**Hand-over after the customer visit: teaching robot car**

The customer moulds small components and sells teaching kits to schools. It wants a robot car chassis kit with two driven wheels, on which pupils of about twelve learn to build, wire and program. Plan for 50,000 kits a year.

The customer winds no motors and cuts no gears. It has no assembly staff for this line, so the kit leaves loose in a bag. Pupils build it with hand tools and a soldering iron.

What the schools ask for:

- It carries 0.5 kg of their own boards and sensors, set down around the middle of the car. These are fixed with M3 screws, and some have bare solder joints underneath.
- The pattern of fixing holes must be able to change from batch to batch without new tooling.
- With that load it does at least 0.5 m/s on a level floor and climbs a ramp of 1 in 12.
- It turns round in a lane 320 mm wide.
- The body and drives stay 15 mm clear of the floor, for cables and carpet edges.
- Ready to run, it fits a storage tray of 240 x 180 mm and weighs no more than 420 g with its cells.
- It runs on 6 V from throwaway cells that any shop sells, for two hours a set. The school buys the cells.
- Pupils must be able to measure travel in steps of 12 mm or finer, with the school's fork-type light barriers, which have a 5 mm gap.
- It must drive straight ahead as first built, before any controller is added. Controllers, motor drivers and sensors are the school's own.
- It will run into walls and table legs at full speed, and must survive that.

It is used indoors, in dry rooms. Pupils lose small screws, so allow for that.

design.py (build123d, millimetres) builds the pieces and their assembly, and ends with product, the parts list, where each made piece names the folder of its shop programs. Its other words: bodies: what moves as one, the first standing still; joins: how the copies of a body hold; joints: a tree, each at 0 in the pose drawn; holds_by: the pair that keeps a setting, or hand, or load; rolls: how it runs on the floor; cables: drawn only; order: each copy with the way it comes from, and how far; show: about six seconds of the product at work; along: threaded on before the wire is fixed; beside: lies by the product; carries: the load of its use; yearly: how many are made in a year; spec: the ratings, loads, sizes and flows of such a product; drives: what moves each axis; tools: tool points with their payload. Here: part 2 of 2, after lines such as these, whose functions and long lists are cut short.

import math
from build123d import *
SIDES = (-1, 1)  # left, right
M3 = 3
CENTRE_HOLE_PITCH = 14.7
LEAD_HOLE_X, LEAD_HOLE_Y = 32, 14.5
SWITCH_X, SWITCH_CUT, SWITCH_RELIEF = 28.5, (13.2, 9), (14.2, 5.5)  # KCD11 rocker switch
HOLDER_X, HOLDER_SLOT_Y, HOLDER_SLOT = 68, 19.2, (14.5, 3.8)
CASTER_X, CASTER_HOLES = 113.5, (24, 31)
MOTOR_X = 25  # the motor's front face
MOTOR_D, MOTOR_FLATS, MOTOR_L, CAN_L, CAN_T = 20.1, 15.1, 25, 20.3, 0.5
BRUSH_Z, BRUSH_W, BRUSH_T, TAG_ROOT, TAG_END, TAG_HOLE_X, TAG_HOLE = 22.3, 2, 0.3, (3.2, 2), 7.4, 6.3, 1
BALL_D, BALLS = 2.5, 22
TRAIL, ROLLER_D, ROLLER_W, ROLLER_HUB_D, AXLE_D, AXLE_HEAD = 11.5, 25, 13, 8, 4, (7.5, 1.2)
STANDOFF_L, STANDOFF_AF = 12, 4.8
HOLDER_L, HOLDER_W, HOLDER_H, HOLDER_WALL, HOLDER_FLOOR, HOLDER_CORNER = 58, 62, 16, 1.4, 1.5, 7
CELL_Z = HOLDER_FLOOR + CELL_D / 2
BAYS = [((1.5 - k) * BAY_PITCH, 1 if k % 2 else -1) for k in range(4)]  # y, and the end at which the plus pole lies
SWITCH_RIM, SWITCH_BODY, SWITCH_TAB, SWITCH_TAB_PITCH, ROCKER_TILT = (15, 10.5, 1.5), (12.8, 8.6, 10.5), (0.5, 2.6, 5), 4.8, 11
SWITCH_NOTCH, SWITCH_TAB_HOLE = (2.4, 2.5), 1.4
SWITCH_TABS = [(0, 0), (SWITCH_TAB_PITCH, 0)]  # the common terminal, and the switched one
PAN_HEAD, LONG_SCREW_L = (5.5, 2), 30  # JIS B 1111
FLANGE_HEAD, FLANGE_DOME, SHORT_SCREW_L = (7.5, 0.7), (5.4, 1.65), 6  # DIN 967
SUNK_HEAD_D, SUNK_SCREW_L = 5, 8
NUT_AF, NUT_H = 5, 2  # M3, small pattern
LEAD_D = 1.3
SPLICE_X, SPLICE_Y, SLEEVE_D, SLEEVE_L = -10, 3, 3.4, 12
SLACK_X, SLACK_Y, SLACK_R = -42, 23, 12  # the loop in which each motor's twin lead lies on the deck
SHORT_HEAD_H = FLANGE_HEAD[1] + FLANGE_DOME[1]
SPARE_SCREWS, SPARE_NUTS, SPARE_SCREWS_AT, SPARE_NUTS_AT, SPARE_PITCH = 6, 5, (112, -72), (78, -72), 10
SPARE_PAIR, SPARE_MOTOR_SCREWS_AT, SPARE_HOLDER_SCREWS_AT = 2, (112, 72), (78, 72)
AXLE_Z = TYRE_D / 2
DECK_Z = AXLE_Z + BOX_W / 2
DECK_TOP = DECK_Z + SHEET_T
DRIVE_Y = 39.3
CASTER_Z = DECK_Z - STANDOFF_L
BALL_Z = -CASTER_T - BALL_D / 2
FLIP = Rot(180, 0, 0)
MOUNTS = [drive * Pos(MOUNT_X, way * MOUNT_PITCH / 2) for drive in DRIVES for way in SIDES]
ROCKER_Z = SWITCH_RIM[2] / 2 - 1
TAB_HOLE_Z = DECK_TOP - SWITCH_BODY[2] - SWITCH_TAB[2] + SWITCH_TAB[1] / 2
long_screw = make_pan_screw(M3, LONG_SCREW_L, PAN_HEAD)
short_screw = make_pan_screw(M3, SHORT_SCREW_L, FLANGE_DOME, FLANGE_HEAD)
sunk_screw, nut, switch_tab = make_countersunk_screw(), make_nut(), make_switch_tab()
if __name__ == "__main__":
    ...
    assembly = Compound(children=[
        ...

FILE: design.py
        *[Pos(*SPARE_SCREWS_AT, SHORT_HEAD_H) * place * FLIP * short_screw for place in GridLocations(SPARE_PITCH, SPARE_PITCH, 3, 2)],  # Spare screw
        *[Pos(*SPARE_NUTS_AT) * place * nut for place in GridLocations(SPARE_PITCH, SPARE_PITCH, 3, 2).locations[:SPARE_NUTS]],  # Spare nut
        *[Pos(*SPARE_MOTOR_SCREWS_AT, PAN_HEAD[1]) * place * FLIP * long_screw for place in GridLocations(SPARE_PITCH, 0, SPARE_PAIR, 1)],  # Spare motor screw
        *[Pos(*SPARE_HOLDER_SCREWS_AT) * place * FLIP * sunk_screw for place in GridLocations(SPARE_PITCH, 0, SPARE_PAIR, 1)],  # Spare holder screw
    ])

# ---------------------------------------------------------------- product

GEARMOTOR = "TT gear motor 48:1, double shaft, necked case, 3-6 V, 200 rpm, 1 A stall"
CASTOR = "swivel castor 1 inch, top plate 39 x 32, 25 x 13 nylon wheel"
CELL_HOLDER = "battery holder 4 x AA, 62 x 58 x 16, leads, 6 V"
ROCKER_SWITCH = "rectangular rocker switch 15 x 10.5, for a 3 mm panel, 1-pole, 3 A"
TAN, YELLOW, WHITE, BLACK = "#f3d08e plastic", "#fbe81c plastic", "#f6f1e4 plastic", "#232326 plastic"
ABOVE, BELOW, FORWARD, REARWARD = [0, 0, 1], [0, 0, -1], [-1, 0, 0], [1, 0, 0]
HANDS = (("left", 1, -1), ("right", 2, 1))  # name, copy number, side


def copies(name, count, first=1):
    return [f"{name}-{first + k}" for k in range(count)]


def share(name, count, n):
    """The copies of a piece that belong to drive n."""
    return copies(name, count, count * (n - 1) + 1)


def thread(male, start, end):
    return {"male": male, "d": M3, "pitch": 0.5, "from": [0, 0, start], "to": [0, 0, end]}


def made(folder, material, finish, **more):
    return {"folder": folder, "material": material, "finish": finish, **more}


def bought(name, material, finish, grams, **more):
    return {"bought": name, "material": material, "finish": finish, "grams": grams, **more}


def gearmotor(n):
    """The copies that come as one bought unit."""
    singles = ("Gearbox case", "Gearbox cover", "Output shaft", "Motor strap", "Motor can", "Motor end cap")
    return [*[f"{name}-{n}" for name in singles], *share("Case screw", 2, n), *share("Motor brush", 2, n)]


def wheel_joins(n):
    pairs = (("Encoder disc", "Output shaft", "press"), ("Rim", "Output shaft", "press"),
             ("Tyre", "Rim", "snap"))  # stretched over the flanges into the bead seats
    return [[f"{a}-{n}", f"{b}-{n}", how] for a, b, how in pairs]


def put(what, way, travel):
    return {"put": what if isinstance(what, list) else [what], "from": way, "travel": travel}


def gearmotor_steps(hand, n, side):
    outward, inward = [0, side, 0], [0, -side, 0]
    return [
        {"group": f"{hand} gearmotor", "steps": [{"put": gearmotor(n)}, put(f"Encoder disc-{n}", inward, 10)]},
        put(share("Bracket", 2, n), ABOVE, 35),
        put(f"@{hand} gearmotor", BELOW, 35),
        put(share("Motor screw", 2, n), outward, 35),
        put(share("Nut", 2, n), inward, 6),
    ]


def wheel_steps(hand, n, side):
    outward = [0, side, 0]
    return [{"group": f"{hand} wheel", "steps": [{"put": [f"Rim-{n}"]}, put(f"Tyre-{n}", outward, 35)]}, put(f"@{hand} wheel", outward, 20)]


def lead(colour, *points, d=LEAD_D):
    return {"d": d, "finish": f"{colour} plastic", "through": [["chassis", list(at), list(way)] for at, way in points]}


def motor_tag(side, upper):
    return MOTOR_X + BRUSH_Z, side * (DRIVE_Y - MOTOR_FLATS / 2 - BRUSH_T), AXLE_Z + (TAG_HOLE_X if upper else -TAG_HOLE_X)


def on_deck(x, y, lift=0):
    return x, y, DECK_TOP + LEAD_D / 2 + lift


def in_sleeve(pole, along, across=0):
    """A point in the splice of the plus (1) or minus (-1) pole, between the sleeve's front (-1) and rear (1) end."""
    return (SPLICE_X + along * SLEEVE_L / 2, pole * SPLICE_Y + across, DECK_TOP + SLEEVE_D / 2), REARWARD


def from_holder(pole):
    return (HOLDER_X - HOLDER_L / 2, pole * BAYS[0][0], DECK_TOP + CELL_Z), (-1, -pole / 2, 0)


def into_splice(pole):
    """A supply wire comes in from the rear."""
    return [(in_sleeve(pole, along)[0], FORWARD) for along in (1, 0)]


def motor_lead(colour, pole, side):
    """One core of a motor's twin lead: from its tag up through the wire hole, round a loop of slack on the deck, and into its splice."""
    crosses = pole != side  # this core lies on the outside of the loop, and crosses the centreline
    lane = LEAD_D / 2 if crosses else -LEAD_D / 2
    hole_x, hole_y, radius = LEAD_HOLE_X - LEAD_D / 2, side * (LEAD_HOLE_Y + lane), SLACK_R + lane
    tag_x, _, tag_z = tag = motor_tag(side, upper=pole > 0)
    loop = [(on_deck(SLACK_X + x, side * (SLACK_Y + y)), (-y, side * x, 0)) for x, y in ((0, radius), (-radius, 0), (0, -radius))]
    crossing = [(on_deck(SPLICE_X - SLEEVE_L - 3, 0, (1 + pole) * LEAD_D * 0.6), (2, pole, 0))] if crosses else []
    return lead(colour, (tag, (0, -side, 0)), ((tag_x - 7 - 2 * lane, hole_y + side * 6, (tag_z + AXLE_Z) / 2 - 1), (-1, -side, 0)),
                ((hole_x, hole_y, DECK_Z - 2), ABOVE), ((hole_x, hole_y, DECK_TOP), ABOVE),
                (on_deck(hole_x - 6, hole_y, 5), FORWARD), (on_deck(0, side * (SLACK_Y - SLACK_R + lane)), FORWARD),
                (on_deck(SLACK_X / 2 + lane, side * (SLACK_Y + lane)), (-1, side, 0)), *loop, *crossing, *[in_sleeve(pole, along, side * LEAD_D / 2) for along in (-1, 0)])


def supply_leads():
    """The holder's red lead is cut in two, with the switch in the cut; its black lead stays above the deck."""
    down, up_x = (LEAD_HOLE_X + LEAD_D / 2, LEAD_HOLE_Y - LEAD_D * 1.3), CENTRE_HOLE_PITCH
    (common_x, _), (switched_x, _) = SWITCH_TABS
    return [
        lead("red", from_holder(1), ((*down, DECK_TOP), BELOW), ((*down, DECK_Z - 2), BELOW),
             ((SWITCH_X + switched_x, SWITCH_TAB_HOLE / 2, TAB_HOLE_Z), (0, -1, 0))),
        lead("red", ((SWITCH_X + common_x, 0, TAB_HOLE_Z), FORWARD), ((up_x, 0, DECK_Z - 2), ABOVE), ((up_x, 0, DECK_TOP), ABOVE),
             (on_deck(up_x - 6, SPLICE_Y / 3, 5), FORWARD), *into_splice(1)),
        lead("black", from_holder(-1), (on_deck(SWITCH_X - 6, -LEAD_HOLE_Y, 8), (-1, 1, -0.2)), *into_splice(-1)),
    ]


NUT = bought("hexagon nut M3, small pattern, 5 across flats", "steel", "nickel", 0.25, threads=[thread(False, 0, NUT_H)])
SHORT_SCREW = bought("washer-head screw M3 x 6, cross recess, DIN 967", "steel", "nickel", 0.75, threads=[thread(True, 0, -SHORT_SCREW_L)])
LONG_SCREW = bought("pan head screw M3 x 30, cross recess, JIS B 1111", "steel", "nickel", 1.7, threads=[thread(True, 0, -LONG_SCREW_L)])
SUNK_SCREW = bought("countersunk screw M3 x 8, cross recess, small head", "steel", "nickel", 0.45, threads=[thread(True, (M3 - SUNK_HEAD_D) / 2, -SUNK_SCREW_L)])
SPARES = [*copies("Spare screw", SPARE_SCREWS), *copies("Spare nut", SPARE_NUTS),
          *copies("Spare motor screw", SPARE_PAIR), *copies("Spare holder screw", SPARE_PAIR)]

product = {
    "name": "Two-wheel robot car chassis",
    "yearly": 50000,
    "pieces": {
        "Deck": made("deck", "polycarbonate", TAN),  # clear sheet, still in its masking paper
        "Bracket": made("bracket", "polycarbonate", TAN),
        "Encoder disc": made("encoder_disc", "ABS", BLACK),
        "Rim": made("rim", "ABS", YELLOW),
        "Tyre": made("tyre", "rubber NR", "black rubber"),
        "Gearbox case": bought(GEARMOTOR, "ABS", YELLOW, 5.3),
        "Gearbox cover": bought(GEARMOTOR, "ABS", YELLOW, 5.3),
        "Case screw": bought(GEARMOTOR, "steel", "zinc steel", 0.2),
        "Output shaft": bought(GEARMOTOR, "nylon", WHITE, 1),
        "Motor strap": bought(GEARMOTOR, "TPU", "clear", 0.4, flexible=True),
        "Motor can": bought(GEARMOTOR, "steel", "zinc steel", 15.6),
        "Motor end cap": bought(GEARMOTOR, "nylon", BLACK, 1.2),
        "Motor brush": bought(GEARMOTOR, "phosphor bronze", "copper", 0.03),
        "Motor screw": LONG_SCREW,
        "Nut": NUT,
        "Caster plate": bought(CASTOR, "steel", "zinc steel", 8.7),
        "Caster king pin": bought(CASTOR, "steel", "zinc steel", 1.3),
        "Caster ball": bought(CASTOR, "steel", "steel", 0.06),
        "Caster fork": bought(CASTOR, "steel", "zinc steel", 10),
        "Caster axle": bought(CASTOR, "steel", "zinc steel", 2.7),
        "Caster wheel": bought(CASTOR, "nylon", "#f2f0ee plastic", 7.1),
        "Standoff": bought("hexagon standoff M3 x 12, female-female, 4.8 across flats, brass", "brass", "brass", 1.4,
                           threads=[thread(False, 0, STANDOFF_L / 2), thread(False, STANDOFF_L, STANDOFF_L / 2)]),
        "Caster screw": SHORT_SCREW,
        "Holder tray": bought(CELL_HOLDER, "PP", BLACK, 9),
        "Holder eyelet": bought(CELL_HOLDER, "brass", "brass", 0.15),
        "Holder link spring": bought(CELL_HOLDER, "spring steel", "nickel", 0.25, flexible=True),
        "Holder end spring": bought(CELL_HOLDER, "spring steel", "nickel", 0.2, flexible=True),
        "Cell": {"bought": "CELL AA", "finish": "#8d9096 paint", "grams": 23},  # supplied by the user
        "Holder screw": SUNK_SCREW,
        "Switch housing": bought(ROCKER_SWITCH, "pa66", BLACK, 1.4),
        "Switch tab": bought(ROCKER_SWITCH, "brass", "nickel", 0.1),
        "Switch rocker": bought(ROCKER_SWITCH, "pa66", BLACK, 0.4),
        "Spare screw": SHORT_SCREW,
        "Spare nut": NUT,
        "Spare motor screw": LONG_SCREW,
        "Spare holder screw": SUNK_SCREW,
    },
    "bodies": {
        "chassis": ["Deck-1"],
        **{f"{hand} wheel": [f"{name}-{n}" for name in ("Rim", "Tyre", "Output shaft", "Encoder disc")] for hand, n, _ in HANDS},
        "caster fork": ["Caster fork-1", "Caster axle-1", *copies("Caster ball", BALLS)],
        "caster wheel": ["Caster wheel-1"],
        "rocker": ["Switch rocker-1"],
    },
    "joins": [*wheel_joins(1), *wheel_joins(2), ["Switch housing-1", "Deck-1", "snap"],
              *[[cell, "Holder tray-1", "snap"] for cell in copies("Cell", len(BAYS))]],
    "joints": [
        *[{"name": f"{hand} wheel", "type": "hinge", "on": "chassis", "moves": f"{hand} wheel", "at": [0, side * DRIVE_Y, AXLE_Z], "axis": [0, side, 0]}
          for hand, _, side in HANDS],
        {"name": "caster swivel", "type": "hinge", "on": "chassis", "moves": "caster fork", "at": [CASTER_X, 0, CASTER_Z + BALL_Z], "axis": [0, 0, 1]},
        {"name": "caster wheel", "type": "hinge", "on": "caster fork", "moves": "caster wheel", "at": [CASTER_X + TRAIL, 0, ROLLER_D / 2], "axis": [0, 1, 0]},
        {"name": "switch", "type": "hinge", "on": "chassis", "moves": "rocker", "at": [SWITCH_X, 0, DECK_TOP + ROCKER_Z], "axis": [0, 1, 0],
         "range": [0, 2 * ROCKER_TILT], "holds_by": ["Switch rocker-1", "Switch housing-1"]},
    ],
    # The gearmotor's own ratings at its output: it stalls at 0.08 N m and 1 A, and is run at a quarter of that torque.
    "drives": [{"joint": f"{hand} wheel", "by": [f"Gearbox case-{n}", f"Output shaft-{n}"], "rated": 0.02, "peak": 0.08, "speed": 1200} for hand, n, _ in HANDS],
    "rolls": {"along": FORWARD, "wheels": [["left wheel", "Tyre-1"], ["right wheel", "Tyre-2"], ["caster wheel", "Caster wheel-1"]]},
    "tools": [{"on": "Deck-1", "at": [0, 0, DECK_TOP], "payload_kg": 0.5}],
    "carries": [{"on": ["Deck-1"], "newtons": 5}],
    # One rail: four AA cells in series, 6 V, 0.3 A running light and 2 A with both motors stalled; leads of 24 AWG, soldered to the tags.
    # Plus: holder's red lead -> rocker switch (3 A, the only stop) -> plus splice -> red core of each twin lead -> that motor's upper tag.
    # Minus: each motor's lower tag -> black core of its twin lead -> minus splice -> holder's black lead.
    # The kit has no fuse, driver, brake or reader. Each motor has its own twin lead, 190 long, which reaches all over the front deck.
    # For the first run, straight ahead, the six ends are twisted into two sleeved splices that lie on the deck. To steer and back up,
    # the same six ends go into the terminals of the user's dual H-bridge, which stands there; fork sensors then read the discs.
    "cables": [
        *supply_leads(),
        *[motor_lead(colour, pole, side) for colour, pole in (("red", 1), ("black", -1)) for side in SIDES],
        *[lead(colour, in_sleeve(pole, -1), in_sleeve(pole, 1), d=SLEEVE_D) for colour, pole in (("red", 1), ("black", -1))],  # the sleeves
    ],
    "order": [
        {"put": ["Deck-1"]},
        *[step for hand in HANDS for step in gearmotor_steps(*hand)],
        {"group": "caster", "steps": [
            {"put": ["Caster plate-1", "Caster king pin-1", "Caster fork-1", "Caster axle-1", "Caster wheel-1", *copies("Caster ball", BALLS)]},
            put(copies("Standoff", 4), ABOVE, 10),
            put(copies("Caster screw", 4), BELOW, 35)]},
        put("@caster", BELOW, 20),
        put(copies("Caster screw", 4, 5), ABOVE, 12),
        put(["Holder tray-1", *copies("Holder eyelet", 5), *copies("Holder link spring", 3), "Holder end spring-1"], ABOVE, 20),
        put(copies("Holder screw", 2), ABOVE, 25),
        put(copies("Nut", 2, len(MOUNTS) + 1), BELOW, 10),
        put(["Switch housing-1", "Switch rocker-1", *copies("Switch tab", 2)], ABOVE, 20),  # the leads are soldered next
        *[step for hand in HANDS for step in wheel_steps(*hand)],
        put(copies("Cell", 4), ABOVE, 20),
        put(SPARES, ABOVE, 10),
    ],
    "beside": SPARES,
    "show": [
        {"move": {"caster swivel": 180}, "seconds": 1},
        {"move": {"switch": 2 * ROCKER_TILT}, "seconds": 0.6},
        {"move": {"roll": 100, "caster swivel": 360}, "seconds": 1, "steady": True},
        {"move": {"roll": 400}, "seconds": 3, "steady": True},
        {"move": {"switch": 0}, "seconds": 0.4},
    ],
    "spec": {"volts": 6, "grams": 372},  # an estimate: 280 g for the kit and 92 g for its cells
}
